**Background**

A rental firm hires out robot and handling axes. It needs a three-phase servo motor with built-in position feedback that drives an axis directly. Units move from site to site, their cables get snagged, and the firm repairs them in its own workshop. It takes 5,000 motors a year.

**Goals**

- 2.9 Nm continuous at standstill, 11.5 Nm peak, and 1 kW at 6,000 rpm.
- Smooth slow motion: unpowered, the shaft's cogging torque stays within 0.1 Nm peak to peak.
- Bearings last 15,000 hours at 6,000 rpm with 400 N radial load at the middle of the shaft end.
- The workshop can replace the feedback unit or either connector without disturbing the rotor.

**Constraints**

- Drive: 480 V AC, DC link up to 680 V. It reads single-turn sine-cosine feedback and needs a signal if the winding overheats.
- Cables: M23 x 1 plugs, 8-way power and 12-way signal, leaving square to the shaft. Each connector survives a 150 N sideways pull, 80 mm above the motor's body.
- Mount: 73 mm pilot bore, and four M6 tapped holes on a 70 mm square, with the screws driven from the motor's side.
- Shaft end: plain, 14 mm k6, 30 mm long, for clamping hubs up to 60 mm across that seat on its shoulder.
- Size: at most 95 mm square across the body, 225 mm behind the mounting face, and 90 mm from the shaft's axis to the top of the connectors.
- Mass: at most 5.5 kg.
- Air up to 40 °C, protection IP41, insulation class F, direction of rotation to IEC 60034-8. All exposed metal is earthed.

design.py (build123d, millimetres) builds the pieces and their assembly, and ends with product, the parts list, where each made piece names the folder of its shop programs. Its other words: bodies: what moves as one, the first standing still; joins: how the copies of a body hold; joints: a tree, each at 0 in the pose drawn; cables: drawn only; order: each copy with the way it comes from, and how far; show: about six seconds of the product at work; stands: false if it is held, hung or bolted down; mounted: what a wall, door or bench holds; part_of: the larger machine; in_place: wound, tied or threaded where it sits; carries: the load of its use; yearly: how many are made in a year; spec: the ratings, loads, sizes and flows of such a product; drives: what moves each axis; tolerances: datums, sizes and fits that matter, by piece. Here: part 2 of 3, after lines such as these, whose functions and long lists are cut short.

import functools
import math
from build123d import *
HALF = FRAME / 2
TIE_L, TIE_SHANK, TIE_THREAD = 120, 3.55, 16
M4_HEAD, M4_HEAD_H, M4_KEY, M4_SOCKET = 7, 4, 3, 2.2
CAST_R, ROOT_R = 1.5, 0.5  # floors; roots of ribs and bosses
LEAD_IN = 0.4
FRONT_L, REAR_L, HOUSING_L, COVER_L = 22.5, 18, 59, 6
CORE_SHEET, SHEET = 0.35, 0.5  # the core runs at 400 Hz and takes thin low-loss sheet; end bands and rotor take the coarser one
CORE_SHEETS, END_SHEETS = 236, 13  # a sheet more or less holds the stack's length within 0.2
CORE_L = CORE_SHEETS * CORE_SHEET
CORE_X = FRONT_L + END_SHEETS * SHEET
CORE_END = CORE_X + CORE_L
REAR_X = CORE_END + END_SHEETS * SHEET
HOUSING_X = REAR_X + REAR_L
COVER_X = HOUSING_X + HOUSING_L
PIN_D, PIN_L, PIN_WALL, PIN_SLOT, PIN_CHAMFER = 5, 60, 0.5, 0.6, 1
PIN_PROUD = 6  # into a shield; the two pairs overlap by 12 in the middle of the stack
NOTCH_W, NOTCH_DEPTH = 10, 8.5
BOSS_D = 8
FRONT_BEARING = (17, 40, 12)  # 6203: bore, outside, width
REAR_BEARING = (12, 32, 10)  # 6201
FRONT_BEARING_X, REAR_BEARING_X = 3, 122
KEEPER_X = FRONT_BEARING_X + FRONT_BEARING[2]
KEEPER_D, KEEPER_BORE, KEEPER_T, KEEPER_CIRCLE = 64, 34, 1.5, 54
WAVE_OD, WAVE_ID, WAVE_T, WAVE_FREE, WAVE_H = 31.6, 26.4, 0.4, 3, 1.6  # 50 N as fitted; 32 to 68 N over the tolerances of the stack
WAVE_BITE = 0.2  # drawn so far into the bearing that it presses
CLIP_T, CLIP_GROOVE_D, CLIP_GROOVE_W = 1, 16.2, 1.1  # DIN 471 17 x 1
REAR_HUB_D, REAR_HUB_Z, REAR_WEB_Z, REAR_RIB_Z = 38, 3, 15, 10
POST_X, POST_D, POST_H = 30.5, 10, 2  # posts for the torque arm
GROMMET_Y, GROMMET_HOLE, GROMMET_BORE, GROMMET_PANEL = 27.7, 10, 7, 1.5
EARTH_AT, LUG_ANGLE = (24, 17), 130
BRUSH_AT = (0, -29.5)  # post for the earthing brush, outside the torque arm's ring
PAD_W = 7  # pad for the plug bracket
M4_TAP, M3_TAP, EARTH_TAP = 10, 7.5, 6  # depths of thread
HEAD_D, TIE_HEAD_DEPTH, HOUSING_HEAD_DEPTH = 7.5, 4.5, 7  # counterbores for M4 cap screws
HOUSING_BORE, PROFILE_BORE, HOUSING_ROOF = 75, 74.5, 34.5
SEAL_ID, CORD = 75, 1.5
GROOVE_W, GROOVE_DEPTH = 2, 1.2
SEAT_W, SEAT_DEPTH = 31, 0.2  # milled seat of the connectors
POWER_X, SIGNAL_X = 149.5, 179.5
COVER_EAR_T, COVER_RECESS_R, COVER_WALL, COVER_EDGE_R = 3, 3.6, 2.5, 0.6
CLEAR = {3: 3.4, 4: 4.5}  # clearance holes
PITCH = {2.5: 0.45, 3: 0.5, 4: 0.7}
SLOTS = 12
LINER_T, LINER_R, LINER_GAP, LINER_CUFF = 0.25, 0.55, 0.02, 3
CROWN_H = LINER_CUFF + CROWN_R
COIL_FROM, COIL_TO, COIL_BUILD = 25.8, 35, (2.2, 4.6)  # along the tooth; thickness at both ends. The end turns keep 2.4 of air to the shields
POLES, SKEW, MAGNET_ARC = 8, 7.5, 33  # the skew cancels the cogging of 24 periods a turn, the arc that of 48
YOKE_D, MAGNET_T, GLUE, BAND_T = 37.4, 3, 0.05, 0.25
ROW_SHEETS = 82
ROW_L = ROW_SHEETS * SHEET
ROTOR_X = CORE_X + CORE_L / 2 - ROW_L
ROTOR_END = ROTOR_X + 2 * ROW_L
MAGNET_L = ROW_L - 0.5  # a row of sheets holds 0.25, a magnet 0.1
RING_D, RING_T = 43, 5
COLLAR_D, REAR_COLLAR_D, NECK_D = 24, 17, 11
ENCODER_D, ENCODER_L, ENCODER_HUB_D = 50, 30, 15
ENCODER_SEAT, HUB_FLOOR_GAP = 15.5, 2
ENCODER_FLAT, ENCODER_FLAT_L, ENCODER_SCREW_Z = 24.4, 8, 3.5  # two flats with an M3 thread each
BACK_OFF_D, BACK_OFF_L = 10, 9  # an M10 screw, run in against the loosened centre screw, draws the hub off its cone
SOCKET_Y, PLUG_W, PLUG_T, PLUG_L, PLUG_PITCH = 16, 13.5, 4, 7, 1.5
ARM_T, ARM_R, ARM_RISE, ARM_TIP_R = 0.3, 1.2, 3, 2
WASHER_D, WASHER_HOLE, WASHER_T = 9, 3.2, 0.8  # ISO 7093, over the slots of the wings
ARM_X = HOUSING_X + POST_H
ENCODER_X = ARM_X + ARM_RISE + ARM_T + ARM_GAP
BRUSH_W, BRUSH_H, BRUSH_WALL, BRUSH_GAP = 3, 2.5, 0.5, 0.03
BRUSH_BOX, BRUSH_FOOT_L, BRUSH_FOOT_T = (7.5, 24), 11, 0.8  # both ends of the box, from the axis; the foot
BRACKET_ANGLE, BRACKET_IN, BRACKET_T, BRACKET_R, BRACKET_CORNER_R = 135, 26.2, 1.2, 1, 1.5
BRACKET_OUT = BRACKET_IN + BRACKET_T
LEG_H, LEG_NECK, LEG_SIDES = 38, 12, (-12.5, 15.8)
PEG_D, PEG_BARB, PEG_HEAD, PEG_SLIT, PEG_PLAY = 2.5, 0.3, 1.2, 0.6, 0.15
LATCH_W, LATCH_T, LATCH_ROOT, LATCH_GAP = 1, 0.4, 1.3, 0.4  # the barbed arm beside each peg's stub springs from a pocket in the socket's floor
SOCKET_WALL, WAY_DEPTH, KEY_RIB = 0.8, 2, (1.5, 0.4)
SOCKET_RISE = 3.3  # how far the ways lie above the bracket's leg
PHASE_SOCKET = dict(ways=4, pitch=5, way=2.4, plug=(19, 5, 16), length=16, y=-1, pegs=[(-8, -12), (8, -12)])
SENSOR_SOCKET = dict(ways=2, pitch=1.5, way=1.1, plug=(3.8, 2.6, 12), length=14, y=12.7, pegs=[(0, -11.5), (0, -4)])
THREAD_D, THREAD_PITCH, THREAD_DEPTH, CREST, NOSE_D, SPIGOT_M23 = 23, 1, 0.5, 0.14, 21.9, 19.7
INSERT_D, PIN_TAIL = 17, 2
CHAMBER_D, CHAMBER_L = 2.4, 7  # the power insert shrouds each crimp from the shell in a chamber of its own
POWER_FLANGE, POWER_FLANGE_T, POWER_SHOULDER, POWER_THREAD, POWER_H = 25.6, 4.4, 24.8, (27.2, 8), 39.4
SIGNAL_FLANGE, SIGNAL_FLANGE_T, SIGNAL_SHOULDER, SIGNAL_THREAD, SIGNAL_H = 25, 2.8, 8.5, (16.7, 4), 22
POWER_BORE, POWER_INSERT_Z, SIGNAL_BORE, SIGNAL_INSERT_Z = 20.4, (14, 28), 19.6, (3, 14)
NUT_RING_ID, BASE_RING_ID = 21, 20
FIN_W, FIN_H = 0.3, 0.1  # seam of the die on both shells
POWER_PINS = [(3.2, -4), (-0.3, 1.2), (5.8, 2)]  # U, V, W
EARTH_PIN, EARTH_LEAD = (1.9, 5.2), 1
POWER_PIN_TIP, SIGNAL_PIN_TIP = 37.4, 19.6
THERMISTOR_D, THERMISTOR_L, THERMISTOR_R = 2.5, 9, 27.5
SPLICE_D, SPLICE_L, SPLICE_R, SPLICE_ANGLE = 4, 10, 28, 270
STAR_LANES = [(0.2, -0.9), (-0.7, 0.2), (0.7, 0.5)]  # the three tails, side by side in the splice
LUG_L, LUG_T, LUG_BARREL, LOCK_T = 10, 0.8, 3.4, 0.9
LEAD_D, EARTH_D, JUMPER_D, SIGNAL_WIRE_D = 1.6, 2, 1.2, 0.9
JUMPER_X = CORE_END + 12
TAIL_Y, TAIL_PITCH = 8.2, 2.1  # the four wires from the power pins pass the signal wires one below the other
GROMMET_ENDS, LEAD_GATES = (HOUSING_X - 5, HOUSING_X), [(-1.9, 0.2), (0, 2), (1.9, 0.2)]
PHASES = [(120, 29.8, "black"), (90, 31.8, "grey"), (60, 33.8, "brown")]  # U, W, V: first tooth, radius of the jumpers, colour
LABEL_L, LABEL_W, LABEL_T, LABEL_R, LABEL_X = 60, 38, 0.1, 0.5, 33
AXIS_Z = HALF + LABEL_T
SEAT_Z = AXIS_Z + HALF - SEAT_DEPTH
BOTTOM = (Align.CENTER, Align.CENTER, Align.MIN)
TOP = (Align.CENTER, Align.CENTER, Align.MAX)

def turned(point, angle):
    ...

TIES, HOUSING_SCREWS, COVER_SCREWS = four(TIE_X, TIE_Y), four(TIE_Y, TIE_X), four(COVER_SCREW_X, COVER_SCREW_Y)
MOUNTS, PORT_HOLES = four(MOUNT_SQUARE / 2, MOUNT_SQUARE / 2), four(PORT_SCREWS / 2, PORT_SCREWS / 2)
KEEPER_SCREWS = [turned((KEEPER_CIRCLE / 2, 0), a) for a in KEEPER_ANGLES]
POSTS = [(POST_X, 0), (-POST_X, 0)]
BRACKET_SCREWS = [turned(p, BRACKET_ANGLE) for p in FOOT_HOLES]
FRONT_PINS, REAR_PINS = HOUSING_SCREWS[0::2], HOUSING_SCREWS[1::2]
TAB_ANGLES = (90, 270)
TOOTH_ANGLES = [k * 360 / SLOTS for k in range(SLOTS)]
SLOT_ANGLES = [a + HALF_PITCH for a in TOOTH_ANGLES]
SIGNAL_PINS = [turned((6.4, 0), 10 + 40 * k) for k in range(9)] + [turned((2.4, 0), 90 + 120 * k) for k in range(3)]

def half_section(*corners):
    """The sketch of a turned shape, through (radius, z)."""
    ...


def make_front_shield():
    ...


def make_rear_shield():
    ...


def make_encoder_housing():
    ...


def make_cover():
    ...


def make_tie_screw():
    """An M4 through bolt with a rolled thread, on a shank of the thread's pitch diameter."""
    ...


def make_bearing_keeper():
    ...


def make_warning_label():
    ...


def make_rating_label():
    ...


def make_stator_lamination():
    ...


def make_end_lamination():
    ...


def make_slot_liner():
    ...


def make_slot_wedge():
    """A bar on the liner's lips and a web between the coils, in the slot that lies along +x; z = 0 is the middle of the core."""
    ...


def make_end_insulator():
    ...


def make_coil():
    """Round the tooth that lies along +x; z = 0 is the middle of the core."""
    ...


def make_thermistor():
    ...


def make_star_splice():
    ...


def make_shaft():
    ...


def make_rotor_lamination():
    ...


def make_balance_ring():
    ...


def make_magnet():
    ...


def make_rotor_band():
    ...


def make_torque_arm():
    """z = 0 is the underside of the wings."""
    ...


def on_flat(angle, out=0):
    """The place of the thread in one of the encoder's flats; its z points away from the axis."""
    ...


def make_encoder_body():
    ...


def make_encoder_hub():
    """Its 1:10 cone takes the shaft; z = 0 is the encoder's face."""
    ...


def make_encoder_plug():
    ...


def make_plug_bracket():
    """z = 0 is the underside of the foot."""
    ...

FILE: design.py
def make_socket(socket):
    """Its mouth is at z = 0, and its side at x = 0 snaps on the bracket by two pegs: the stub takes the plug's push, the arm latches."""
    (width, thick, plug_l), r, tip = socket["plug"], PEG_D / 2 - 0.05, BRACKET_T + PEG_HEAD
    stub, barb, beyond = r - LATCH_T - PEG_SLIT, BRACKET_T + PEG_PLAY, (Align.CENTER, Align.MIN, Align.CENTER)
    pegs = [Location((0, y, z), (0, -90, 0)) * Rot(0, 0, turn) for (y, z), turn in zip(socket["pegs"], (180, 0))]
    with BuildPart() as body:
        Box(SOCKET_RISE + thick / 2 + SOCKET_WALL, width + 2 * SOCKET_WALL, socket["length"], align=(Align.MIN, Align.CENTER, Align.MAX))
        with Locations((SOCKET_RISE, 0, 0)):
            Box(thick + 0.1, width + 0.1, plug_l / 2, align=TOP, mode=Mode.SUBTRACT)
            with Locations((thick / 2, 0, 0)):  # keyway
                Box(2 * KEY_RIB[1] + 0.1, KEY_RIB[0] + 0.1, plug_l / 2, align=TOP, mode=Mode.SUBTRACT)
            with Locations((0, 0, -socket["length"])):
                with GridLocations(0, socket["pitch"], 1, socket["ways"]):
                    Cylinder(socket["way"] / 2, WAY_DEPTH, align=BOTTOM, mode=Mode.SUBTRACT)
        with BuildPart(mode=Mode.PRIVATE) as peg:
            revolve(half_section((0, 0), (r, 0), (r, BRACKET_T), (r - LEAD_IN, tip), (0, tip)), Axis.Z)
            with Locations((0, stub, 0)):
                Box(PEG_D, PEG_D, 2 * tip, align=beyond, mode=Mode.SUBTRACT)
        with BuildPart(mode=Mode.PRIVATE) as arm:
            revolve(half_section((0, -LATCH_ROOT), (r, -LATCH_ROOT), (r, barb), (PEG_D / 2 + PEG_BARB, barb), (r - LATCH_T / 2, tip), (0, tip)), Axis.Z)
            with Locations((0, r - LATCH_T, 0)):
                Box(LATCH_W, PEG_D, 2 * tip, align=beyond, mode=Mode.INTERSECT)
        with Locations(*pegs):
            with Locations((0, stub, 0)):
                Box(LATCH_W + 2 * LATCH_GAP, PEG_SLIT + LATCH_T + LATCH_GAP, 2 * LATCH_ROOT, align=beyond, mode=Mode.SUBTRACT)
            add(peg.part)
            add(arm.part)
    return body.part


def make_plug(socket):
    """z = 0 is the mouth of its socket."""
    width, thick, length = socket["plug"]
    with BuildPart() as plug:
        with Locations((SOCKET_RISE, 0, 0)):
            Box(thick, width, length)
            chamfer(plug.edges().group_by(Axis.Z)[0], LEAD_IN)
            with Locations((thick / 2, 0, 0)):  # key
                Box(2 * KEY_RIB[1], KEY_RIB[0], length)
            with Locations((0, 0, length / 2)):
                with GridLocations(0, socket["pitch"], 1, socket["ways"]):
                    Cylinder(socket["way"] / 2, WAY_DEPTH, align=TOP, mode=Mode.SUBTRACT)
    return plug.part


# ======================================================================== connectors
def thread_crests(start, turns):
    """The crests of M23 x 1 as shallow rings"""
    return [(THREAD_D / 2 - CREST * (k % 2 == 0), start + k * THREAD_PITCH / 2) for k in range(2 * turns + 1)]


def receptacle_details(flange_t, thread):
    """What is taken from both shells: flats where their die parts, the groove of the base seal, screw holes."""
    with BuildPart() as cuts:
        with Locations((0, THREAD_D / 2, thread[0] - 0.3), (0, -THREAD_D / 2, thread[0] - 0.3)):
            Box(THREAD_D, 2 * THREAD_DEPTH - 0.2, thread[1] * THREAD_PITCH + 0.6, align=BOTTOM)
        revolve(half_section((SPIGOT_M23 / 2, 0), (SPIGOT_M23 / 2 + GROOVE_W, 0), (SPIGOT_M23 / 2 + GROOVE_W, GROOVE_DEPTH), (SPIGOT_M23 / 2, GROOVE_DEPTH)), Axis.Z)
        with Locations(*PORT_HOLES):
            Cylinder(1.4, flange_t, align=BOTTOM)
    return cuts.part


def die_fin(shell):
    """The seam that the die's parting leaves down the side of a shell that faces +y."""
    with BuildPart() as fin:
        with Locations((0, FIN_H, 0)):
            add(shell)
        with Locations((0, NOSE_D / 2, 0)):
            Box(FIN_W, THREAD_D, POWER_H, align=(Align.CENTER, Align.MIN, Align.MIN), mode=Mode.INTERSECT)
    return fin.part


def make_power_shell():
    r, neck, bore = POWER_FLANGE / 2 - 0.05, NUT_RING_ID / 2, POWER_BORE / 2
    with BuildPart() as shell:
        with BuildSketch(Plane.XZ):  # the waisted body
            with BuildLine():
                ThreePointArc((r, POWER_FLANGE_T), (r - 0.6, POWER_SHOULDER / 2 + 2), (r, POWER_SHOULDER - 1))
                Polyline((r, POWER_SHOULDER - 1), (r - 0.8, POWER_SHOULDER), (0, POWER_SHOULDER), (0, POWER_FLANGE_T), (r, POWER_FLANGE_T))
            make_face()
        revolve(axis=Axis.Z)
        with PolarLocations(17.7, 4, 45):  # hollows for the screwdriver
            Cylinder(7, POWER_SHOULDER, align=BOTTOM, mode=Mode.SUBTRACT)
        with BuildSketch():
            RectangleRounded(POWER_FLANGE, POWER_FLANGE, 2.8)
        extrude(amount=POWER_FLANGE_T)
        Cylinder(SPIGOT_M23 / 2, 1, align=TOP)
        revolve(half_section((0, POWER_SHOULDER), (neck, POWER_SHOULDER), (neck, POWER_SHOULDER + CORD), (THREAD_D / 2, POWER_SHOULDER + CORD), (THREAD_D / 2, POWER_THREAD[0] - 0.3),
                             *thread_crests(*POWER_THREAD), (NOSE_D / 2, sum(POWER_THREAD) + 0.3), (NOSE_D / 2, POWER_H - 0.3), (NOSE_D / 2 - 0.3, POWER_H), (0, POWER_H)), Axis.Z)
        Hole(INSERT_D / 2)
        with Locations((0, 0, POWER_INSERT_Z[1] - 1)):
            Cylinder(bore, POWER_H, align=BOTTOM, mode=Mode.SUBTRACT)
        add(receptacle_details(POWER_FLANGE_T, POWER_THREAD), mode=Mode.SUBTRACT)
        with PolarLocations(0, 2):
            add(die_fin(shell.part))
    return shell.part


def make_power_insert():
    low, floor = POWER_INSERT_Z
    r, back = POWER_BORE / 2, low - CHAMBER_L
    with BuildPart() as insert:
        revolve(half_section((0, back), (INSERT_D / 2, back), (INSERT_D / 2, floor - 1), (r, floor - 1), (r, POWER_H - 0.2), (r - 1.1, POWER_H - 0.2), (r - 1.1, floor), (0, floor)), Axis.Z)
        with Locations((0, 0, floor)):
            with PolarLocations(r - 1.1, 2, 20):  # keyways
                Box(1.2, 3, POWER_H, align=BOTTOM, mode=Mode.SUBTRACT)
            with PolarLocations(5.8, 4, 130, 160):  # empty ways, for a brake and spares
                Hole(0.9)
        with Locations(*POWER_PINS, EARTH_PIN):
            Hole(1)
            with Locations((0, 0, back)):
                Cylinder(CHAMBER_D / 2, CHAMBER_L, align=BOTTOM, mode=Mode.SUBTRACT)
    return insert.part


def make_signal_shell():
    root, neck, body = THREAD_D / 2 - THREAD_DEPTH, NUT_RING_ID / 2, THREAD_D / 2 + 0.3
    ring = SIGNAL_SHOULDER + CORD
    with BuildPart() as shell:
        revolve(half_section((0, 0), (SIGNAL_FLANGE / 2 - 0.1, 0), (SIGNAL_FLANGE / 2 - 0.1, SIGNAL_FLANGE_T), (body, SIGNAL_FLANGE_T, ROOT_R),  # blended into the flange
                             (body, SIGNAL_SHOULDER), (0, SIGNAL_SHOULDER)), Axis.Z)
        with Locations(*PORT_HOLES):  # hollows for the screw heads
            Cylinder(3.3, SIGNAL_SHOULDER, align=BOTTOM, mode=Mode.SUBTRACT)
        with BuildSketch() as flange:
            Rectangle(SIGNAL_FLANGE, SIGNAL_FLANGE)
            chamfer(flange.vertices(), 1.2)
        extrude(amount=SIGNAL_FLANGE_T)
        Cylinder(SPIGOT_M23 / 2, 1, align=TOP)
        revolve(half_section((0, SIGNAL_SHOULDER), (neck, SIGNAL_SHOULDER), (neck, ring), (THREAD_D / 2, ring), (THREAD_D / 2, ring + 0.8), (root, ring + 1.6), (root, SIGNAL_THREAD[0] - 0.3),
                             *thread_crests(*SIGNAL_THREAD), (root, sum(SIGNAL_THREAD) + 0.3), (root, SIGNAL_H - 0.4), (root - 0.4, SIGNAL_H), (0, SIGNAL_H)), Axis.Z)
        Hole(INSERT_D / 2)
        with Locations((0, 0, SIGNAL_INSERT_Z[1] - 1)):
            Cylinder(SIGNAL_BORE / 2, SIGNAL_H, align=BOTTOM, mode=Mode.SUBTRACT)
            with PolarLocations(SIGNAL_BORE / 2, 1, 10):  # keyway
                Box(1.2, 2, SIGNAL_H, align=BOTTOM, mode=Mode.SUBTRACT)
        add(receptacle_details(SIGNAL_FLANGE_T, SIGNAL_THREAD), mode=Mode.SUBTRACT)
        with PolarLocations(0, 2):
            add(die_fin(shell.part))
    return shell.part


def make_signal_insert():
    low, floor = SIGNAL_INSERT_Z
    r = SIGNAL_BORE / 2
    with BuildPart() as insert:
        revolve(half_section((0, low), (INSERT_D / 2, low), (INSERT_D / 2, floor - 1), (r, floor - 1), (r, floor + 1.8), (r - 1.3, floor + 1.8), (r - 1.3, floor), (0, floor)), Axis.Z)
        with Locations(*SIGNAL_PINS):
            Hole(0.5)
    return insert.part


def make_contact(d, length):
    """A round-nosed pin, from its crimp end at z = 0."""
    with BuildPart() as pin:
        Cylinder(d / 2, length, align=BOTTOM)
        fillet(pin.edges().sort_by(Axis.Z)[-1], 0.4 * d)
    return pin.part


def make_power_pin():
    return make_contact(2, POWER_PIN_TIP - POWER_INSERT_Z[0] + PIN_TAIL)


def make_signal_pin():
    return make_contact(1, SIGNAL_PIN_TIP - SIGNAL_INSERT_Z[0] + PIN_TAIL)


# ======================================================================== standard parts
def make_cap_screw(length):
    """ISO 4762, M4."""
    with BuildPart() as screw:
        Cylinder(M4_HEAD / 2, M4_HEAD_H, align=BOTTOM)
        chamfer(screw.edges().sort_by(Axis.Z)[-1], LEAD_IN)
        Cylinder(4 / 2, length, align=TOP)
        chamfer(screw.edges().sort_by(Axis.Z)[0], 0.48)
        with BuildSketch(Plane.XY.offset(M4_HEAD_H)):
            RegularPolygon(M4_KEY / 2, 6, major_radius=False)
        extrude(amount=-M4_SOCKET, mode=Mode.SUBTRACT)
    return screw.part


def make_pan_screw(d, length):
    """ISO 7045."""
    head, high = {2.5: (5, 2.1), 3: (5.6, 2.4), 4: (8, 3.1)}[d]
    with BuildPart() as screw:
        Cylinder(head / 2, high, align=BOTTOM)
        fillet(screw.edges().sort_by(Axis.Z)[-1], 0.55 * high)
        Cylinder(d / 2, length, align=TOP)
        chamfer(screw.edges().sort_by(Axis.Z)[0], 0.12 * d)
        with BuildSketch(Plane.XY.offset(high)):
            Rectangle(0.55 * head, 0.22 * d)
            Rectangle(0.22 * d, 0.55 * head)
        extrude(amount=-0.55 * high, mode=Mode.SUBTRACT)
    return screw.part


def ball_track(bore, outside, width, play=0):
    """The ring that the balls fill"""
    with BuildPart() as track:
        with Locations((0, 0, width / 2)):
            Torus((bore + outside) / 4, 0.14 * (outside - bore) + play)
    return track.part


def make_inner_ring(bore, outside, width):
    with BuildPart() as ring:
        Cylinder((bore + 0.32 * (outside - bore)) / 2, width, align=BOTTOM)
        Hole(bore / 2)
        add(ball_track(bore, outside, width, 0.03), mode=Mode.SUBTRACT)
    return ring.part


def make_outer_ring(bore, outside, width):
    """With the balls and the seals."""
    with BuildPart() as ring:
        Cylinder(outside / 2, width, align=BOTTOM)
        chamfer(ring.edges().filter_by(GeomType.CIRCLE), 0.3)
        Hole((bore + 0.32 * (outside - bore)) / 2 + 0.25)
        add(ball_track(bore, outside, width))
    return ring.part


def make_o_ring(bore):
    with BuildPart() as ring:
        Torus((bore + CORD) / 2, CORD / 2)
    return ring.part


def make_wave_washer():
    def edge(radius):
        wave = (WAVE_H + WAVE_BITE - WAVE_T) / 2
        return Edge.make_spline([(*turned((radius, 0), a), wave + wave * math.cos(math.radians(3 * a))) for a in range(0, 360, 10)], periodic=True)

    with BuildPart() as washer:
        extrude(Face.make_surface_from_curves(edge(WAVE_ID / 2), edge(WAVE_OD / 2)), amount=WAVE_T, dir=(0, 0, 1))
    return washer.part


def make_circlip():
    inner, band, lug, lug_w, gap, hole = CLIP_GROOVE_D / 2, 2.3, 3.8, 3.4, 3.3, 1.7
    across = (gap + lug_w) / 2
    with BuildPart() as ring:
        with BuildSketch() as flat:
            with Locations((0, 0.2 * band)):
                Circle(inner + 0.8 * band)
            with Locations((-across, -0.6 * inner), (across, -0.6 * inner)):
                Rectangle(lug_w, inner + lug, align=(Align.CENTER, Align.MAX))
            Circle(inner + lug, mode=Mode.INTERSECT)
            Circle(inner, mode=Mode.SUBTRACT)
            Rectangle(gap, inner + 2 * lug, align=(Align.CENTER, Align.MAX), mode=Mode.SUBTRACT)
            fillet(flat.vertices(), 0.15 * band)
            down = math.sqrt((inner + lug - hole) ** 2 - across**2)
            with Locations((-across, -down), (across, -down)):
                Circle(hole / 2, mode=Mode.SUBTRACT)
        extrude(amount=CLIP_T)
    return ring.part


def make_spring_pin():
    """ISO 13337, as it sits in its hole."""
    with BuildPart() as pin:
        Cylinder(PIN_D / 2, PIN_L, align=BOTTOM)
        chamfer(pin.edges().filter_by(GeomType.CIRCLE), PIN_CHAMFER, PIN_WALL / 2)
        Hole(PIN_D / 2 - PIN_WALL)
        with Locations((0, -PIN_D / 2, 0)):
            Box(PIN_SLOT, PIN_D, PIN_L, align=BOTTOM, mode=Mode.SUBTRACT)
    return pin.part


def make_grommet():
    """The panel lies between z = 0 and its thickness."""
    rim, bore, flange = GROMMET_HOLE / 2 + 2, GROMMET_BORE / 2, 2
    with BuildPart() as grommet:
        revolve(half_section(
            (bore, -flange, 0.4), (rim, -flange, 0.8), (rim, 0, 0.8), (GROMMET_HOLE / 2, 0), (GROMMET_HOLE / 2, GROMMET_PANEL),
            (rim, GROMMET_PANEL, 0.8), (rim, GROMMET_PANEL + flange, 0.8), (bore, GROMMET_PANEL + flange, 0.4)), Axis.Z)
    return grommet.part


def make_earth_terminal():
    """A ring terminal for M4; the wire leaves along +x."""
    with BuildPart() as lug:
        with BuildSketch():
            Circle(BOSS_D / 2)
            Rectangle(LUG_L - 1, 3, align=(Align.MIN, Align.CENTER))
            Circle(4.3 / 2, mode=Mode.SUBTRACT)
        extrude(amount=LUG_T)
        with BuildSketch(Plane.YZ.offset(LUG_L)):
            with Locations((0, LUG_BARREL / 2)):
                Circle(LUG_BARREL / 2)
        extrude(amount=-4.5)
    return lug.part


def make_large_washer():
    with BuildPart() as washer:
        Cylinder(WASHER_D / 2, WASHER_T, align=BOTTOM)
        fillet(washer.edges().filter_by(GeomType.CIRCLE).sort_by(Axis.Z)[-1], 0.2 * WASHER_T)
        Hole(WASHER_HOLE / 2)
    return washer.part


def make_earthing_brush():
    """A sprung carbon brush in its box; z = 0 is the underside of the foot, and the shaft runs along z."""
    (near, far), inwards = BRUSH_BOX, (Align.CENTER, Align.MAX, Align.CENTER)
    with BuildPart() as brush:
        Box(BRUSH_W, near + 1, BRUSH_H, align=inwards)
        Cylinder(NECK_D / 2 + BRUSH_GAP, 2 * BRUSH_H, mode=Mode.SUBTRACT)  # hollowed to the shaft
        with Locations((0, -near, 0)):
            Box(BRUSH_W + 2 * BRUSH_WALL, far - near, BRUSH_H + 2 * BRUSH_WALL, align=inwards)
        with Locations((0, BRUSH_AT[1] - BOSS_D / 2, 0)):
            Box(PAD_W, BRUSH_FOOT_L, BRUSH_FOOT_T, align=(Align.CENTER, Align.MIN, Align.MIN))
        with Locations(BRUSH_AT):
            Hole(CLEAR[3] / 2)
    return brush.part


def make_lock_washer():
    """DIN 127 B for M4, pressed flat."""
    with BuildPart() as washer:
        Cylinder(7.6 / 2, LOCK_T, align=BOTTOM)
        Hole(4.1 / 2)
        with Locations(Location((7.6 / 2, 0, LOCK_T / 2), (30, 0, 0))):
            Box(7.6 / 2, 0.3, 4 * LOCK_T, mode=Mode.SUBTRACT)
    return washer.part


# ======================================================================== places
def station(x, at=(0, 0), turn=0, flip=False):
    """A place on the motor's section at x: the piece's z points to the rear, or to the front if flipped."""
    return Location((x, at[0], AXIS_Z + at[1])) * Location(Plane.YZ) * Rot(0, 0, turn) * Rot(180 * flip, 0, 0)


def on_seat(x, at=(0, 0), z=0, turn=0):
    """A place over the connector at x."""
    return Location((x + at[0], at[1], SEAT_Z + z), (0, 0, turn))


def on_bracket(socket):
    """The place of a socket's mouth, level with the end of the bracket's leg."""
    return station(ARM_X + LEG_H, turned((BRACKET_OUT, socket["y"]), BRACKET_ANGLE), BRACKET_ANGLE)


COIL_SLOPE = (COIL_BUILD[1] - COIL_BUILD[0]) / (COIL_TO - COIL_FROM)


def end_turns(radius):
    """The x of the rear end turns at this radius."""
    return CORE_END + CROWN_H + COIL_BUILD[0] + COIL_SLOPE * (radius - COIL_FROM)


def on_coil(angle, radius, d):
    """Where a sleeve of diameter d lies on the rear end turns."""
    return end_turns(radius) + d / 2 * math.hypot(1, COIL_SLOPE), turned((radius, 0), angle), angle


BEAD_ANGLES = sorted(first for first, _, _ in PHASES)  # a thermistor bead on the first coil of each phase
THERMISTORS_AT, SPLICE_AT = [on_coil(a, THERMISTOR_R, THERMISTOR_D) for a in BEAD_ANGLES], on_coil(SPLICE_ANGLE, SPLICE_R, SPLICE_D)
CORE_MIDDLE = CORE_X + CORE_L / 2
EARTH_X = HOUSING_X + POST_H

if __name__ == "__main__":
    stator_sheet, end_sheet, liner, wedge = make_stator_lamination(), make_end_lamination(), make_slot_liner(), make_slot_wedge()
    insulator, coil, magnet, balance_ring = make_end_insulator(), make_coil(), make_magnet(), make_balance_ring()
    tie_screw, housing_screw, m3_screw, connector_screw = make_tie_screw(), make_cap_screw(60), make_pan_screw(3, 8), make_pan_screw(2.5, 8)
    rotor_sheet, arm_screw, spring_pin, thermistor = make_rotor_lamination(), make_pan_screw(3, 6), make_spring_pin(), make_thermistor()
    housing_seal, nut_ring, base_ring = make_o_ring(SEAL_ID), make_o_ring(NUT_RING_ID), make_o_ring(BASE_RING_ID)
    power_pin, signal_pin = make_power_pin(), make_signal_pin()
    assembly = Compound(children=[
        station(0) * make_front_shield(),  # Front shield-1
        *[station(FRONT_L + k * SHEET) * end_sheet for k in range(END_SHEETS)],  # End lamination
        *[station(CORE_X + k * CORE_SHEET) * stator_sheet for k in range(CORE_SHEETS)],  # Stator lamination
        *[station(CORE_END + k * SHEET) * end_sheet for k in range(END_SHEETS)],  # End lamination
        *[station(FRONT_L - PIN_PROUD, p) * spring_pin for p in FRONT_PINS],  # Stack spring pin
        *[station(REAR_X + PIN_PROUD - PIN_L, p) * spring_pin for p in REAR_PINS],  # Stack spring pin
        *[station(CORE_X - LINER_CUFF, turn=a) * liner for a in SLOT_ANGLES],  # Slot liner
        *[station(CORE_MIDDLE, turn=a) * wedge for a in SLOT_ANGLES],  # Slot wedge
        station(CORE_X, flip=True) * insulator,  # End insulator-1
        station(CORE_END) * insulator,  # End insulator-2
        *[station(CORE_MIDDLE, turn=a) * coil for a in TOOTH_ANGLES],  # Stator coil
        *[station(*at) * thermistor for at in THERMISTORS_AT],  # Thermistor
        station(*SPLICE_AT) * make_star_splice(),  # Star point splice-1
        station(REAR_X) * make_rear_shield(),  # Rear shield-1
        *[station(HOUSING_X - TIE_HEAD_DEPTH, p) * tie_screw for p in TIES],  # Tie screw
        station(0) * make_shaft(),  # Shaft-1
        *[station(ROTOR_X + k * SHEET, turn=-SKEW / 2) * rotor_sheet for k in range(ROW_SHEETS)],  # Rotor lamination
        *[station(ROTOR_X + ROW_L + (k + 1) * SHEET, turn=SKEW / 2, flip=True) * rotor_sheet for k in range(ROW_SHEETS)],  # Rotor lamination
        *[station(x) * balance_ring for x in (ROTOR_X - RING_T, ROTOR_END)],  # Balance ring
        *[station(x, turn=k * 360 / POLES + skew) * magnet for x, skew in ((ROTOR_X, -SKEW / 2), (ROTOR_END - MAGNET_L, SKEW / 2)) for k in range(POLES)],  # Rotor magnet
        station(ROTOR_X) * make_rotor_band(),  # Rotor band-1
        station(FRONT_BEARING_X) * make_inner_ring(*FRONT_BEARING),  # Front bearing inner ring-1
        station(FRONT_BEARING_X) * make_outer_ring(*FRONT_BEARING),  # Front bearing outer ring-1
        station(REAR_BEARING_X) * make_inner_ring(*REAR_BEARING),  # Rear bearing inner ring-1
        station(REAR_BEARING_X) * make_outer_ring(*REAR_BEARING),  # Rear bearing outer ring-1
        station(FRONT_BEARING_X - CLIP_T) * make_circlip(),  # Circlip-1
        station(REAR_BEARING_X + REAR_BEARING[2] - WAVE_BITE) * make_wave_washer(),  # Wave washer-1
        station(KEEPER_X) * make_bearing_keeper(),  # Bearing keeper-1
        *[station(KEEPER_X + KEEPER_T, p) * m3_screw for p in KEEPER_SCREWS],  # Keeper screw, thread lock
        station(REAR_X + REAR_WEB_Z, (0, GROMMET_Y)) * make_grommet(),  # Lead grommet-1
        station(EARTH_X, EARTH_AT, LUG_ANGLE) * make_earth_terminal(),  # Earth terminal-1
        station(EARTH_X + LUG_T, EARTH_AT) * make_lock_washer(),  # Earth lock washer-1
        station(EARTH_X + LUG_T + LOCK_T, EARTH_AT) * make_pan_screw(4, 6),  # Earth screw-1
        station(EARTH_X) * make_earthing_brush(),  # Earthing brush-1
        station(EARTH_X + BRUSH_FOOT_T, BRUSH_AT) * arm_screw,  # Brush screw, thread lock-1
        station(ARM_X, turn=BRACKET_ANGLE) * make_plug_bracket(),  # Plug bracket-1
        *[station(ARM_X + BRACKET_T, p) * arm_screw for p in BRACKET_SCREWS],  # Bracket screw, thread lock
        on_bracket(PHASE_SOCKET) * make_socket(PHASE_SOCKET),  # Phase socket-1
        on_bracket(PHASE_SOCKET) * make_plug(PHASE_SOCKET),  # Phase plug-1
        on_bracket(SENSOR_SOCKET) * make_socket(SENSOR_SOCKET),  # Thermistor socket-1
        on_bracket(SENSOR_SOCKET) * make_plug(SENSOR_SOCKET),  # Thermistor plug-1
        station(ARM_X) * make_torque_arm(),  # Torque arm-1
        *[station(ARM_X + ARM_T, p) * make_large_washer() for p in POSTS],  # Torque arm washer
        *[station(ARM_X + ARM_T + WASHER_T, p) * arm_screw for p in POSTS],  # Torque arm screw, thread lock
        *[station(ENCODER_X) * on_flat(a, ARM_T) * arm_screw for a in TAB_ANGLES],  # Torque arm screw, thread lock
        station(ENCODER_X) * make_encoder_body(),  # Encoder body-1
        station(ENCODER_X) * make_encoder_hub(),  # Encoder hub-1
        station(ENCODER_X + ENCODER_SEAT) * make_cap_screw(16),  # Encoder screw, thread lock-1
        station(ENCODER_X + ENCODER_L - (PLUG_L - 1) / 2, (0, SOCKET_Y)) * make_encoder_plug(),  # Encoder plug-1
        *[station(x) * housing_seal for x in (HOUSING_X - GROOVE_DEPTH / 2, COVER_X + GROOVE_DEPTH / 2)],  # Housing seal
        station(HOUSING_X) * make_encoder_housing(),  # Encoder housing-1
        *[station(COVER_X - HOUSING_HEAD_DEPTH, p) * housing_screw for p in HOUSING_SCREWS],  # Housing screw
        on_seat(POWER_X) * make_power_shell(),  # Power connector shell-1
        on_seat(POWER_X) * make_power_insert(),  # Power connector insert-1
        *[on_seat(POWER_X, p, POWER_INSERT_Z[0] - PIN_TAIL + EARTH_LEAD * (p == EARTH_PIN)) * power_pin for p in POWER_PINS + [EARTH_PIN]],  # Power pin
        on_seat(POWER_X, z=POWER_SHOULDER + CORD / 2) * nut_ring,  # Power connector O-ring-1
        on_seat(SIGNAL_X) * make_signal_shell(),  # Signal connector shell-1
        on_seat(SIGNAL_X) * make_signal_insert(),  # Signal connector insert-1
        *[on_seat(SIGNAL_X, p, SIGNAL_INSERT_Z[0] - PIN_TAIL) * signal_pin for p in SIGNAL_PINS],  # Signal pin
        on_seat(SIGNAL_X, z=SIGNAL_SHOULDER + CORD / 2) * nut_ring,  # Signal connector O-ring-1
        *[on_seat(x, z=GROOVE_DEPTH / 2) * base_ring for x in (POWER_X, SIGNAL_X)],  # Connector base seal
        *[on_seat(POWER_X, p, POWER_FLANGE_T, 20) * connector_screw for p in PORT_HOLES],  # Power connector screw, thread lock
        *[on_seat(SIGNAL_X, p, SIGNAL_FLANGE_T, 20) * make_pan_screw(2.5, 6) for p in PORT_HOLES],  # Signal connector screw, thread lock
        station(COVER_X) * make_cover(),  # Cover-1
        *[station(COVER_X + COVER_EAR_T, p) * m3_screw for p in COVER_SCREWS],  # Cover screw, thread lock
        Location((LABEL_X, 0, 0)) * make_rating_label(),  # Rating label-1
        Location((CORE_MIDDLE, 0, AXIS_Z + HALF)) * make_warning_label(),  # Warning label-1
    ])


# ======================================================================== product
def copies(name, count, first=1):
    return [f"{name}-{k}" for k in range(first, first + count)]


def made(folder, material, finish, **more):
    return {"folder": folder, "material": material, "finish": finish, **more}


def bought(name, material, finish, grams, **more):
    return {"bought": name, "material": material, "finish": finish, "grams": grams, **more}


def put(names, way, travel):
    return {"put": [names] if isinstance(names, str) else names, "from": way, "travel": travel}


def fit(d, z, size, **more):
    return {"at": [d / 2, 0, z], "size": size, **more}


def place(x, y, z, within):
    return {"at": [x, y, z], "place": within}


GENERAL, K5, K6 = "ISO 2768-mK", [0, 0.009], [0, 0.012]  # k5 and k6, whose lower limit is a micron higher
FRONT_SEAT, REAR_SEAT = FRONT_BEARING_X + FRONT_BEARING[2] / 2, REAR_BEARING_X + REAR_BEARING[2] / 2
REAR, FRONT, ABOVE, BELOW = [1, 0, 0], [-1, 0, 0], [0, 0, 1], [0, 0, -1]


def way(x, at, heading):
    """A point of a wire, at x and a place on the section."""
    return ["stator", [round(v, 2) for v in (x, at[0], AXIS_Z + at[1])], [round(v, 3) for v in heading]]


def round_way(x, radius, angle, rise=0, sense=1):
    """A point of a wire that runs round the axis."""
    return way(x, turned((radius, 0), angle), (rise, *turned((0, sense), angle)))


def wire(d, colour, *points):
    return {"d": d, "finish": f"{colour} plastic", "through": list(points)}

def through_grommet(at):
    return [way(x, (at[0], GROMMET_Y + at[1]), REAR) for x in GROMMET_ENDS]


def up_to_pin(x, pin, tail):
    return [way(x + pin[0], (pin[1], z), ABOVE) for z in (HOUSING_ROOF + 5, HALF - SEAT_DEPTH + tail - PIN_TAIL)]


def socket_way(socket, k):
    """Where the k-th way of a socket and its plug lies on the section."""
    across = socket["y"] + (k - (socket["ways"] - 1) / 2) * socket["pitch"]
    return turned((BRACKET_OUT + SOCKET_RISE, across), BRACKET_ANGLE)


def into_socket(socket, k):
    back = ARM_X + LEG_H - socket["length"]
    return [way(x, socket_way(socket, k), REAR) for x in (back, back + WAY_DEPTH)]


def into_plug(socket, k):
    back = ARM_X + LEG_H + socket["plug"][2] / 2
    return [way(x, socket_way(socket, k), FRONT) for x in (back, back - WAY_DEPTH)]


def down_from_pin(x, pin, tail):
    return [way(x + pin[0], (pin[1], z), BELOW) for z in (HALF - SEAT_DEPTH + tail - PIN_TAIL, HOUSING_ROOF + 5.5)]


def phase_lead(first, r, colour, gate, k):
    """From the first coil of a phase, through the grommet and round the encoder, to the k-th way of the socket."""
    x, (y, z) = end_turns(r), turned((r, 0), first - 3)
    dx, dy, dz = GROMMET_ENDS[0] - x, gate[0] - y, GROMMET_Y + gate[1] - z
    middle = way(x + dx / 2, (y + dy / 2, z + dz / 2), ((dx**2 - dy**2 - dz**2) / (2 * dx), dy, dz))
    across = round_way(ENCODER_X + 5 - k, 30.8, 104 + 6 * k, 0.7 - 0.16 * k)
    return wire(LEAD_D, colour, way(x, (y, z), REAR), middle, *through_grommet(gate), across, *into_socket(PHASE_SOCKET, k))


def power_tail(d, colour, pin, tail, k):
    """From a power pin along the roof, past the signal wires, and round into the k-th way of the plug."""
    lane, to, back = (-TAIL_Y, HOUSING_ROOF - 1.4 - TAIL_PITCH * k), socket_way(PHASE_SOCKET, k), into_plug(PHASE_SOCKET, k)
    span = (to[0] - lane[0], to[1] - lane[1])
    turn = way(back[0][1][0] + 4.6 + 2.4 * k, (lane[0] + span[0] / 2, lane[1] + span[1] / 2), (0, *span))
    return wire(d, colour, *down_from_pin(POWER_X, pin, tail), way(POWER_X + pin[0] + 7 + k, (pin[1] - 1, lane[1]), (1, -0.3, 0)),
                *[way(x, lane, REAR) for x in (SIGNAL_X - 2, back[0][1][0])], turn, *back)


def jumper(a, r, colour):
    arc = [round_way(JUMPER_X, r, a + b) for b in (22, 45, 68)]
    return wire(JUMPER_D, colour, round_way(end_turns(r), r, a + 3, 1.5), *arc, round_way(end_turns(r), r, a + 87, -1.5))


def star_tail(last, r, colour, lane):
    x, r_star = SPLICE_AT[0] + lane[0], SPLICE_R + lane[1]
    arc = [round_way(x, r_star, a, sense=-1) for a in range(last - 28, SPLICE_ANGLE + 15, -30)]
    mouth = way(x, turned((r_star, SPLICE_L / 2), SPLICE_ANGLE), (0, *turned((0, -1), SPLICE_ANGLE)))
    return wire(JUMPER_D, colour, round_way(end_turns(r - 1.5), r - 1.5, last + 3, 0.5, -1), *arc, mouth)


def winding_wires():
    """Each phase: its lead to the socket, three jumpers over a quarter turn each, its tail to the star point, and the wire from plug to power pin."""
    wires, (u, v, w) = [], POWER_PINS  # the sequence U, V, W turns the shaft clockwise as seen on its end, to IEC 60034-8
    for (first, r, colour), pin, gate, lane, k in zip(PHASES, (u, w, v), LEAD_GATES, STAR_LANES, (3, 2, 1)):
        wires += [phase_lead(first, r, colour, gate, k), *[jumper(a, r, colour) for a in range(first, first + 270, 90)], star_tail(first + 270, r, colour, lane),
                  power_tail(LEAD_D, colour, pin, POWER_INSERT_Z[0], k)]
    return wires


def earth_wires():
    along = turned((1, 0), LUG_ANGLE)
    barrel = way(EARTH_X + LUG_BARREL / 2, (EARTH_AT[0] + LUG_L * along[0], EARTH_AT[1] + LUG_L * along[1]), (0, *along))
    over = [round_way(ENCODER_X + 0.5, 29.4, 77, 1), round_way(ENCODER_X + 6.5, 30.6, 104, 0.2)]
    return [wire(EARTH_D, "green", barrel, *over, *into_socket(PHASE_SOCKET, 0)), power_tail(EARTH_D, "green", EARTH_PIN, POWER_INSERT_Z[0] + EARTH_LEAD, 0)]


def thermistor_wires():
    """The three beads in series, their two leads to the socket, and from its plug to the two front signal pins."""
    def bead_end(at, end, sense):
        x, (y, z), angle = at
        along = turned((0, 1), angle)
        return way(x, (y + end * THERMISTOR_L / 2 * along[0], z + end * THERMISTOR_L / 2 * along[1]), (0, sense * along[0], sense * along[1]))

    wires = [wire(SIGNAL_WIRE_D, "blue", bead_end(a, 1, 1), bead_end(b, -1, 1)) for a, b in zip(THERMISTORS_AT, THERMISTORS_AT[1:])]
    for k, (end, at, pin) in enumerate(zip((-1, 1), (THERMISTORS_AT[0], THERMISTORS_AT[-1]), sorted(sorted(SIGNAL_PINS)[:2], key=lambda p: -p[1]))):
        loop = [way(at[0] + 3.2, turned((THERMISTOR_R, 0), at[2] + 16 * end), REAR), round_way(at[0] + 6.4, THERMISTOR_R - 1.3, at[2] + 9 * end, sense=-end),
                round_way(at[0] + 7, THERMISTOR_R - 2.2, 90 + 12 * end, 0.15, -end)]
        round_leg = [round_way(ENCODER_X - 1.9 - 1.1 * k, r, a) for r, a in ((26.3, 104), (29.8, 122), (31.5, 150))]
        wires.append(wire(SIGNAL_WIRE_D, "blue", bead_end(at, end, end), *loop, *through_grommet((-0.6 * end, -2.1)), *round_leg, *into_socket(SENSOR_SOCKET, k)))
        behind = [way(SIGNAL_X - 1.5, (pin[1] - 3, 26), (1, -0.7, -0.7)), way(SIGNAL_X + 4 + k, (-13, 19 + k), (0.3, -1, -0.6)),
                  way(SIGNAL_X + 7 + k, turned((27, 0), 148 + 2 * k), (0, -1, -0.4))]
        wires.append(wire(SIGNAL_WIRE_D, "blue", *down_from_pin(SIGNAL_X, pin, SIGNAL_INSERT_Z[0]), *behind, *into_plug(SENSOR_SOCKET, k)))
    return wires


def encoder_wires():
    """To the eight rear signal pins; two pins are spare."""
    wires, plug = [], ENCODER_X + ENCODER_L + (PLUG_L + 1) / 2
    for k, (pin, colour) in enumerate(zip(sorted(sorted(SIGNAL_PINS)[4:], key=lambda p: p[1]), ("red", "blue", "white", "brown", "pink", "black", "grey", "orange"))):
        y = (k - 3.5) * PLUG_PITCH
        wires.append(wire(SIGNAL_WIRE_D, colour, way(plug, (y, SOCKET_Y), REAR), way(plug + 8, (y, SOCKET_Y + 7), ABOVE), *up_to_pin(SIGNAL_X, pin, SIGNAL_INSERT_Z[0])))
    return wires


RADIAL_LOAD, PEAK_TORQUE = 400, 11.5
BLACK = "#2b292b paint"
POWER = "M23 power receptacle, straight, 8 ways, 630 V 28 A, 125 C"
SIGNAL = "M23 signal receptacle, straight, 12 ways, 160 V 7 A, 125 C"
ENCODER = "optical single-turn encoder 50 mm, 1024 sine-cosine periods, 7 to 12 V 80 mA, 115 C, with its own bearings, 1:10 taper hub with M10 back-off thread"
FRONT_BALLS, REAR_BALLS = (f"ball bearing {size}-2RZ, sealed, greased for life with polyurea-ester grease for 160 C" for size in (6203, 6201))
CORE, YOKE = copies("Stator lamination", CORE_SHEETS), copies("Rotor lamination", 2 * ROW_SHEETS)
FRONT_BAND, REAR_BAND = copies("End lamination", END_SHEETS), copies("End lamination", END_SHEETS, END_SHEETS + 1)
STACK = FRONT_BAND + CORE + REAR_BAND
COILS, LINERS, WEDGES, MAGNETS = copies("Stator coil", SLOTS), copies("Slot liner", SLOTS), copies("Slot wedge", SLOTS), copies("Rotor magnet", 2 * POLES)
PINS, BEADS = copies("Stack spring pin", 4), copies("Thermistor", len(PHASES))

product = {
    "name": "AC servo motor, frame 85, 2.9 N m, 6000 rpm, with encoder",
    "yearly": 5000,
    "pieces": {
        "Front shield": made("front_shield", "aluminium A380", BLACK, threads=[
            {"male": False, "d": 4, "pitch": PITCH[4], "from": [x, y, FRONT_L], "to": [x, y, NOTCH_DEPTH]} for x, y in TIES]),
        "Rear shield": made("rear_shield", "aluminium A380", BLACK),
        "Encoder housing": made("encoder_housing", "aluminium 6063-T6", BLACK, inside="aluminium"),
        "Cover": made("cover", "aluminium A380", BLACK),
        "Stator lamination": made("stator_lamination", "electrical steel M270-35A", "#363538 paint"),  # the stack is painted as a whole after assembly, so no sheet has a coat step
        "End lamination": made("end_lamination", "electrical steel M400-50A", BLACK),
        "Slot liner": made("slot_liner", "PPSU", "#e6d9b0 plastic", flexible=True),
        "Slot wedge": made("slot_wedge", "PPS-GF40", "#b89a6a plastic"),
        "End insulator": made("end_insulator", "PPS-GF40", "black plastic"),
        "Shaft": made("shaft", "steel C45", "bright steel"),
        "Rotor lamination": made("rotor_lamination", "electrical steel M400-50A", "grey steel"),
        "Balance ring": made("balance_ring", "brass C360", "brass"),
        "Tie screw": made("tie_screw", "bolt steel 23MnB4", "zinc steel", threads=[{"male": True, "d": 4, "pitch": PITCH[4], "from": [0, 0, TIE_THREAD - TIE_L], "to": [0, 0, -TIE_L]}]),
        "Bearing keeper": made("bearing_keeper", "stainless spring steel 301", "stainless steel"),
        "Torque arm": made("torque_arm", "stainless spring steel 301", "stainless steel"),
        "Plug bracket": made("plug_bracket", "galvanised steel DX51D", "zinc steel"),
        "Rating label": made("rating_label", "PET", "white plastic"),
        "Warning label": bought("hot-surface warning label, ISO 7010 W017, self-adhesive PET, side 35", "PET", "yellow plastic", 0.1),
        "Stator coil": bought("enamelled copper wire 0.85, class H, 32 turns", "copper", "copper", 33.5),
        "Thermistor": bought("PTC thermistor 130 C, sleeved, one bead of a triplet to DIN 44082", "PTFE", "blue plastic", 0.3),
        "Stack spring pin": bought(f"slotted spring pin ISO 13337 {PIN_D} x {PIN_L}, light duty", "spring steel", "oiled spring steel", 3.2, flexible=True),
        "Star point splice": bought("crimp splice 2.5 mm2, sleeved", "copper", "yellow plastic", 0.8),
        "Rotor magnet": bought(f"NdFeB N38UH arc magnet {MAGNET_L} x {MAGNET_T}, {MAGNET_ARC} degrees, parallel orientation", "neodymium", "nickel", 10.7),
        "Rotor band": bought("aramid cord, wound wet in epoxy", "aramid cord", "#c8a23c plastic", 3.8),
        "Front bearing inner ring": bought(FRONT_BALLS, "bearing steel", "bright steel", 19),
        "Front bearing outer ring": bought(FRONT_BALLS, "bearing steel", "bright steel", 46),
        "Rear bearing inner ring": bought(REAR_BALLS, "bearing steel", "bright steel", 10),
        "Rear bearing outer ring": bought(REAR_BALLS, "bearing steel", "bright steel", 27),
        "Circlip": bought("shaft circlip DIN 471 17 x 1, groove 16.2 x 1.1", "spring steel", "blackened spring steel", 0.83),
        "Wave washer": bought(f"wave spring washer for bearing 6201, {WAVE_OD} x {WAVE_ID} x {WAVE_T}, free {WAVE_FREE}, 50 N at {WAVE_H}", "spring steel", "bright steel", 0.74, flexible=True),
        "Lead grommet": bought("silicone grommet for a 10 mm hole, 10 x 7, 1.5 mm panel", "silicone", "black rubber", 0.9, flexible=True),
        "Earth terminal": bought("ring terminal 1.5 mm2, M4", "copper, tinned", "tin", 0.6),
        "Earth lock washer": bought("spring lock washer M4, DIN 127 B, 4.1 x 7.6 x 0.9", "zinc steel", "zinc steel", 0.19),
        "Torque arm washer": bought("large or penny washer ISO7093 M3, 9 x 0.8, zinc steel", "mild steel", "zinc steel", 0.35),
        "Encoder body": bought(ENCODER, "aluminium", "aluminium", 95, threads=[
            {"male": False, "d": 3, "pitch": PITCH[3], "from": [0, s * ENCODER_FLAT, ENCODER_SCREW_Z], "to": [0, s * (ENCODER_FLAT - M3_TAP), ENCODER_SCREW_Z]} for s in (1, -1)]),
        "Encoder hub": bought(ENCODER, "stainless steel", "stainless steel", 25, threads=[
            {"male": False, "d": BACK_OFF_D, "pitch": 1.5, "from": [0, 0, ENCODER_L], "to": [0, 0, ENCODER_L - BACK_OFF_L]}]),
        "Encoder plug": bought("keyed crimp plug, 8 ways, 1.5 mm pitch", "PA6-GF30", "white plastic", 0.5),
        "Phase socket": bought("keyed crimp socket with snap pegs, 4 ways, 5 mm pitch, 630 V 16 A, 125 C", "PA6 V0", "white plastic", 3),
        "Phase plug": bought("keyed crimp plug, 4 ways, 5 mm pitch, 630 V 16 A, 125 C", "PA6 V0", "white plastic", 2.5),
        "Thermistor socket": bought("keyed crimp socket with snap pegs, 2 ways, 1.5 mm pitch, 125 C", "PA6 V0", "blue plastic", 0.4),
        "Thermistor plug": bought("keyed crimp plug, 2 ways, 1.5 mm pitch, 125 C", "PA6 V0", "blue plastic", 0.2),
        "Power connector shell": bought(POWER, "zinc", "nickel", 48),
        "Power connector insert": bought(POWER, "PBT-GF30", "#d9dad2 plastic", 7),
        "Power pin": bought(POWER, "brass", "gold", 0.7),
        "Power connector O-ring": bought(POWER, "rubber FKM", "black rubber", 0.2),
        "Signal connector shell": bought(SIGNAL, "zinc", "nickel", 26),
        "Signal connector insert": bought(SIGNAL, "PBT-GF30", "black plastic", 3),
        "Signal pin": bought(SIGNAL, "brass", "gold", 0.13),
        "Signal connector O-ring": bought(SIGNAL, "rubber FKM", "black rubber", 0.2),
        "Connector base seal": {"bought": "ORING 20x1.5", "material": "rubber FKM"},
        "Housing seal": {"bought": "ORING 75x1.5", "material": "rubber FKM"},
        "Housing screw": {"bought": "ISO4762 M4x60"},
        "Encoder screw, thread lock": {"bought": "ISO4762 M4x16"},
        "Earth screw": {"bought": "ISO7045 M4x6", "finish": "zinc steel"},
        "Earthing brush": bought(f"carbon brush {BRUSH_W} x {BRUSH_H}, sprung with 0.3 N, in a brass box with a foot for M3, 125 C", "brass", "brass", 1.6),
        "Brush screw, thread lock": {"bought": "ISO7045 M3x6", "finish": "zinc steel"},
        "Keeper screw, thread lock": {"bought": "ISO7045 M3x8", "finish": "zinc steel"},
        "Cover screw, thread lock": {"bought": "ISO7045 M3x8", "finish": "zinc steel"},
        "Torque arm screw, thread lock": {"bought": "ISO7045 M3x6", "finish": "zinc steel"},
        "Bracket screw, thread lock": {"bought": "ISO7045 M3x6", "finish": "zinc steel"},
        "Power connector screw, thread lock": {"bought": "ISO7045 M2.5x8", "finish": "zinc steel"},
        "Signal connector screw, thread lock": {"bought": "ISO7045 M2.5x6", "finish": "zinc steel"},
    },
    "bodies": {
        "stator": ["Front shield-1"],
        "rotor": ["Shaft-1", *YOKE, *copies("Balance ring", 2), *MAGNETS, "Rotor band-1", "Front bearing inner ring-1", "Rear bearing inner ring-1",
                  "Circlip-1", "Encoder hub-1", "Encoder screw, thread lock-1"],
    },
    "joins": [
        *[[a, b, "glue"] for a, b in zip(STACK, STACK[1:])],  # bonding varnish
        # Each pin springs against the bare punched edge of all 150 sheets that it passes; the first and a late one are listed
        *[[pin, sheet, "press"] for pin in PINS[:2] for sheet in (FRONT_BAND[0], CORE[CORE_SHEETS // 2])],
        *[[pin, sheet, "press"] for pin in PINS[2:] for sheet in (REAR_BAND[-1], CORE[CORE_SHEETS // 2], "Rear shield-1")],
        *[[c, "End insulator-2", "tie"] for c in COILS],
        *[[c, "End insulator-1", "tie"] for c in COILS],
        *[[c, "End insulator-2", "glue"] for c in LINERS],  # impregnating resin
        *[[w, c, "glue"] for w, c in zip(WEDGES, LINERS)],
        ["End insulator-1", CORE[0], "glue"], ["End insulator-2", CORE[-1], "glue"],
        *[[bead, COILS[TOOTH_ANGLES.index(a)], "tie"] for bead, a in zip(BEADS, BEAD_ANGLES)],
        ["Star point splice-1", COILS[TOOTH_ANGLES.index(SPLICE_ANGLE)], "tie"],
        *[[c, "Shaft-1", "glue"] for c in YOKE],  # retaining compound for 180 C, which also fills the play of the keys
        *[[c, "Shaft-1", "press"] for c in (*copies("Balance ring", 2), "Front bearing inner ring-1", "Rear bearing inner ring-1")],  # the k5 journals are drawn at their nominal size
        *[[a, b, "glue"] for a, b in zip(YOKE, YOKE[1:])],
        ["Balance ring-1", YOKE[0], "glue"], ["Balance ring-2", YOKE[-1], "glue"],  # so that they stay when the brass is hot
        # Each magnet is glued on the edges of the 82 sheets under it, 440 mm2 in all; only the end of that bed, on the ring, is listed
        *[[m, f"Balance ring-{k // POLES + 1}", "glue"] for k, m in enumerate(MAGNETS)],
        *[["Rotor band-1", m, "glue"] for m in MAGNETS],
        ["Circlip-1", "Shaft-1", "snap"],
        *[[f"{name} socket-1", "Plug bracket-1", "snap"] for name in ("Phase", "Thermistor")],
        # Each plug is held by its contacts and a latch
        ["Encoder plug-1", "Encoder body-1", "press"], *[[f"{name} plug-1", f"{name} socket-1", "press"] for name in ("Phase", "Thermistor")],
        ["Rating label-1", "Front shield-1", "glue"],  # it sticks to the stack too
        ["Warning label-1", CORE[CORE_SHEETS // 2], "glue"],  # and to the sheets on both sides of it
    ],
    "joints": [{"name": "shaft", "type": "hinge", "on": "stator", "moves": "rotor", "at": [FRONT_BEARING_X, 0, AXIS_Z], "axis": REAR}],
    # The rated torque is that at standstill, with 45 W lost in the copper. At full speed 1 kW gives 1.6 N m, with 13 W lost in the copper and 70 W in the iron.
    "drives": [{"joint": "shaft", "by": [COILS[0], "Rotor band-1"], "rated": 2.9, "peak": PEAK_TORQUE, "speed": 36000, "brake": False}],
    # The servo drive, which has the stop circuit and safe torque off, is outside; it feeds both connectors.
    # Power connector: U, V, W from a DC link of up to 680 V, 3.7 A rms lasting and 15 A rms at peak torque, by 0.75 mm2 leads and the phase plug
    #   to four coils in series a phase, in star; the leading pin is the earth, 1.5 mm2 by the same plug to its own screw on the bare rear shield.
    #   From there the spring pins earth every sheet of the stack, the tie screws the front shield, the brush the shaft, and the bare joint faces housing and cover.
    # Signal connector: 7 to 12 V at 80 mA and ground to the encoder; sine, cosine, their references and two data lines back, all by the encoder plug;
    #   two leads by the thermistor plug to the three PTC beads in series.
    "cables": [*winding_wires(), *earth_wires(), *thermistor_wires(), *encoder_wires()],
    "order": [
        # The sheets are stacked on a mandrel, pinned and bonded; both registers are then ground from the stator's bore, before the winding goes in.
        {"group": "stator", "steps": [
            {"put": [STACK[0]]},
            *[put(sheet, REAR, 10) for sheet in STACK[1:]],
            put(PINS[:2], FRONT, 60), put(PINS[2:], REAR, 60),
            put(LINERS, REAR, 100),
            put("End insulator-1", FRONT, 20), put("End insulator-2", REAR, 20),
            {"put": COILS, "in_place": "wound"},
            put(WEDGES, FRONT, 100),  # the jumpers cross the slots at the rear
            put([*BEADS, "Star point splice-1"], REAR, 15)]},
        {"group": "rotor core", "steps": [{"put": [YOKE[0]]}, *[put(sheet, REAR, 10) for sheet in YOKE[1:]]]},
        {"group": "rotor", "steps": [
            {"put": ["Shaft-1"]},
            put("Balance ring-1", REAR, 130), put("@rotor core", REAR, 130), put("Balance ring-2", REAR, 45),
            *[put(m, [0, *turned((1, 0), k * 360 / POLES)], 15) for k, m in enumerate(MAGNETS)],
            {"put": ["Rotor band-1"], "in_place": "wound"},
            put(["Rear bearing inner ring-1", "Rear bearing outer ring-1"], REAR, 40)]},
        {"group": "rear shield", "steps": [
            {"put": ["Rear shield-1"]}, put("Lead grommet-1", REAR, 10), put("Wave washer-1", FRONT, 20),
            put("Earth terminal-1", REAR, 10), put("Earth lock washer-1", REAR, 10), put("Earth screw-1", REAR, 15),
            put("Plug bracket-1", REAR, 10), put(copies("Bracket screw, thread lock", 2), REAR, 45)]},
        {"group": "encoder", "steps": [
            {"put": ["Encoder body-1", "Encoder hub-1"]}, put("Torque arm-1", FRONT, 15),
            put("Torque arm screw, thread lock-3", ABOVE, 10), put("Torque arm screw, thread lock-4", BELOW, 10)]},
        # Both connectors come wired to their plugs, which pass through the ports of the housing.
        {"group": "power connector", "steps": [
            {"put": ["Power connector shell-1", "Power connector insert-1", *copies("Power pin", 4), "Power connector O-ring-1"]},
            put("Connector base seal-1", BELOW, 10)]},
        {"group": "signal connector", "steps": [
            {"put": ["Signal connector shell-1", "Signal connector insert-1", *copies("Signal pin", 12), "Signal connector O-ring-1"]},
            put("Connector base seal-2", BELOW, 10)]},
        {"group": "housing", "steps": [
            {"put": ["Encoder housing-1"]},
            put("@power connector", ABOVE, 15), put(copies("Power connector screw, thread lock", 4), ABOVE, 40),
            put("@signal connector", ABOVE, 15), put(copies("Signal connector screw, thread lock", 4), ABOVE, 25)]},
        {"group": "cover", "steps": [{"put": ["Cover-1"]}, put("Housing seal-2", FRONT, 10)]},
        {"put": ["Front shield-1"]},
        put(["Front bearing inner ring-1", "Front bearing outer ring-1"], REAR, 30), put("Bearing keeper-1", REAR, 15), put(copies("Keeper screw, thread lock", 3), REAR, 20),
        put("@rotor", REAR, 60), put("Circlip-1", FRONT, 35),  # a tube through the shield's mouth backs the inner ring while the shaft is pressed in
        # The magnets pull sideways: in the joining press the shaft stands between its two centres, and the slide holds the stack by its flats.
        put("@stator", REAR, 145), put("@rear shield", REAR, 45), put(copies("Tie screw", 4), REAR, 130),
        put("Earthing brush-1", REAR, 45), put("Brush screw, thread lock-1", REAR, 45),  # the brush is held back in its box until it is past the shaft's cone
        put(["Phase socket-1", "Thermistor socket-1"], [0, *turned((1, 0), BRACKET_ANGLE)], 10),  # once the leads' contacts are clipped into them
        put("@encoder", REAR, 45), put("Encoder screw, thread lock-1", REAR, 35),
        put(copies("Torque arm washer", 2), REAR, 45), put(copies("Torque arm screw, thread lock", 2), REAR, 45),
        put("Housing seal-1", REAR, 50), put("@housing", REAR, 50), put(copies("Housing screw", 4), REAR, 70),
        put(["Phase plug-1", "Thermistor plug-1", "Encoder plug-1"], REAR, 30), put("@cover", REAR, 15), put(copies("Cover screw, thread lock", 4), REAR, 15),
        put("Rating label-1", BELOW, 10), put("Warning label-1", ABOVE, 10),
    ],
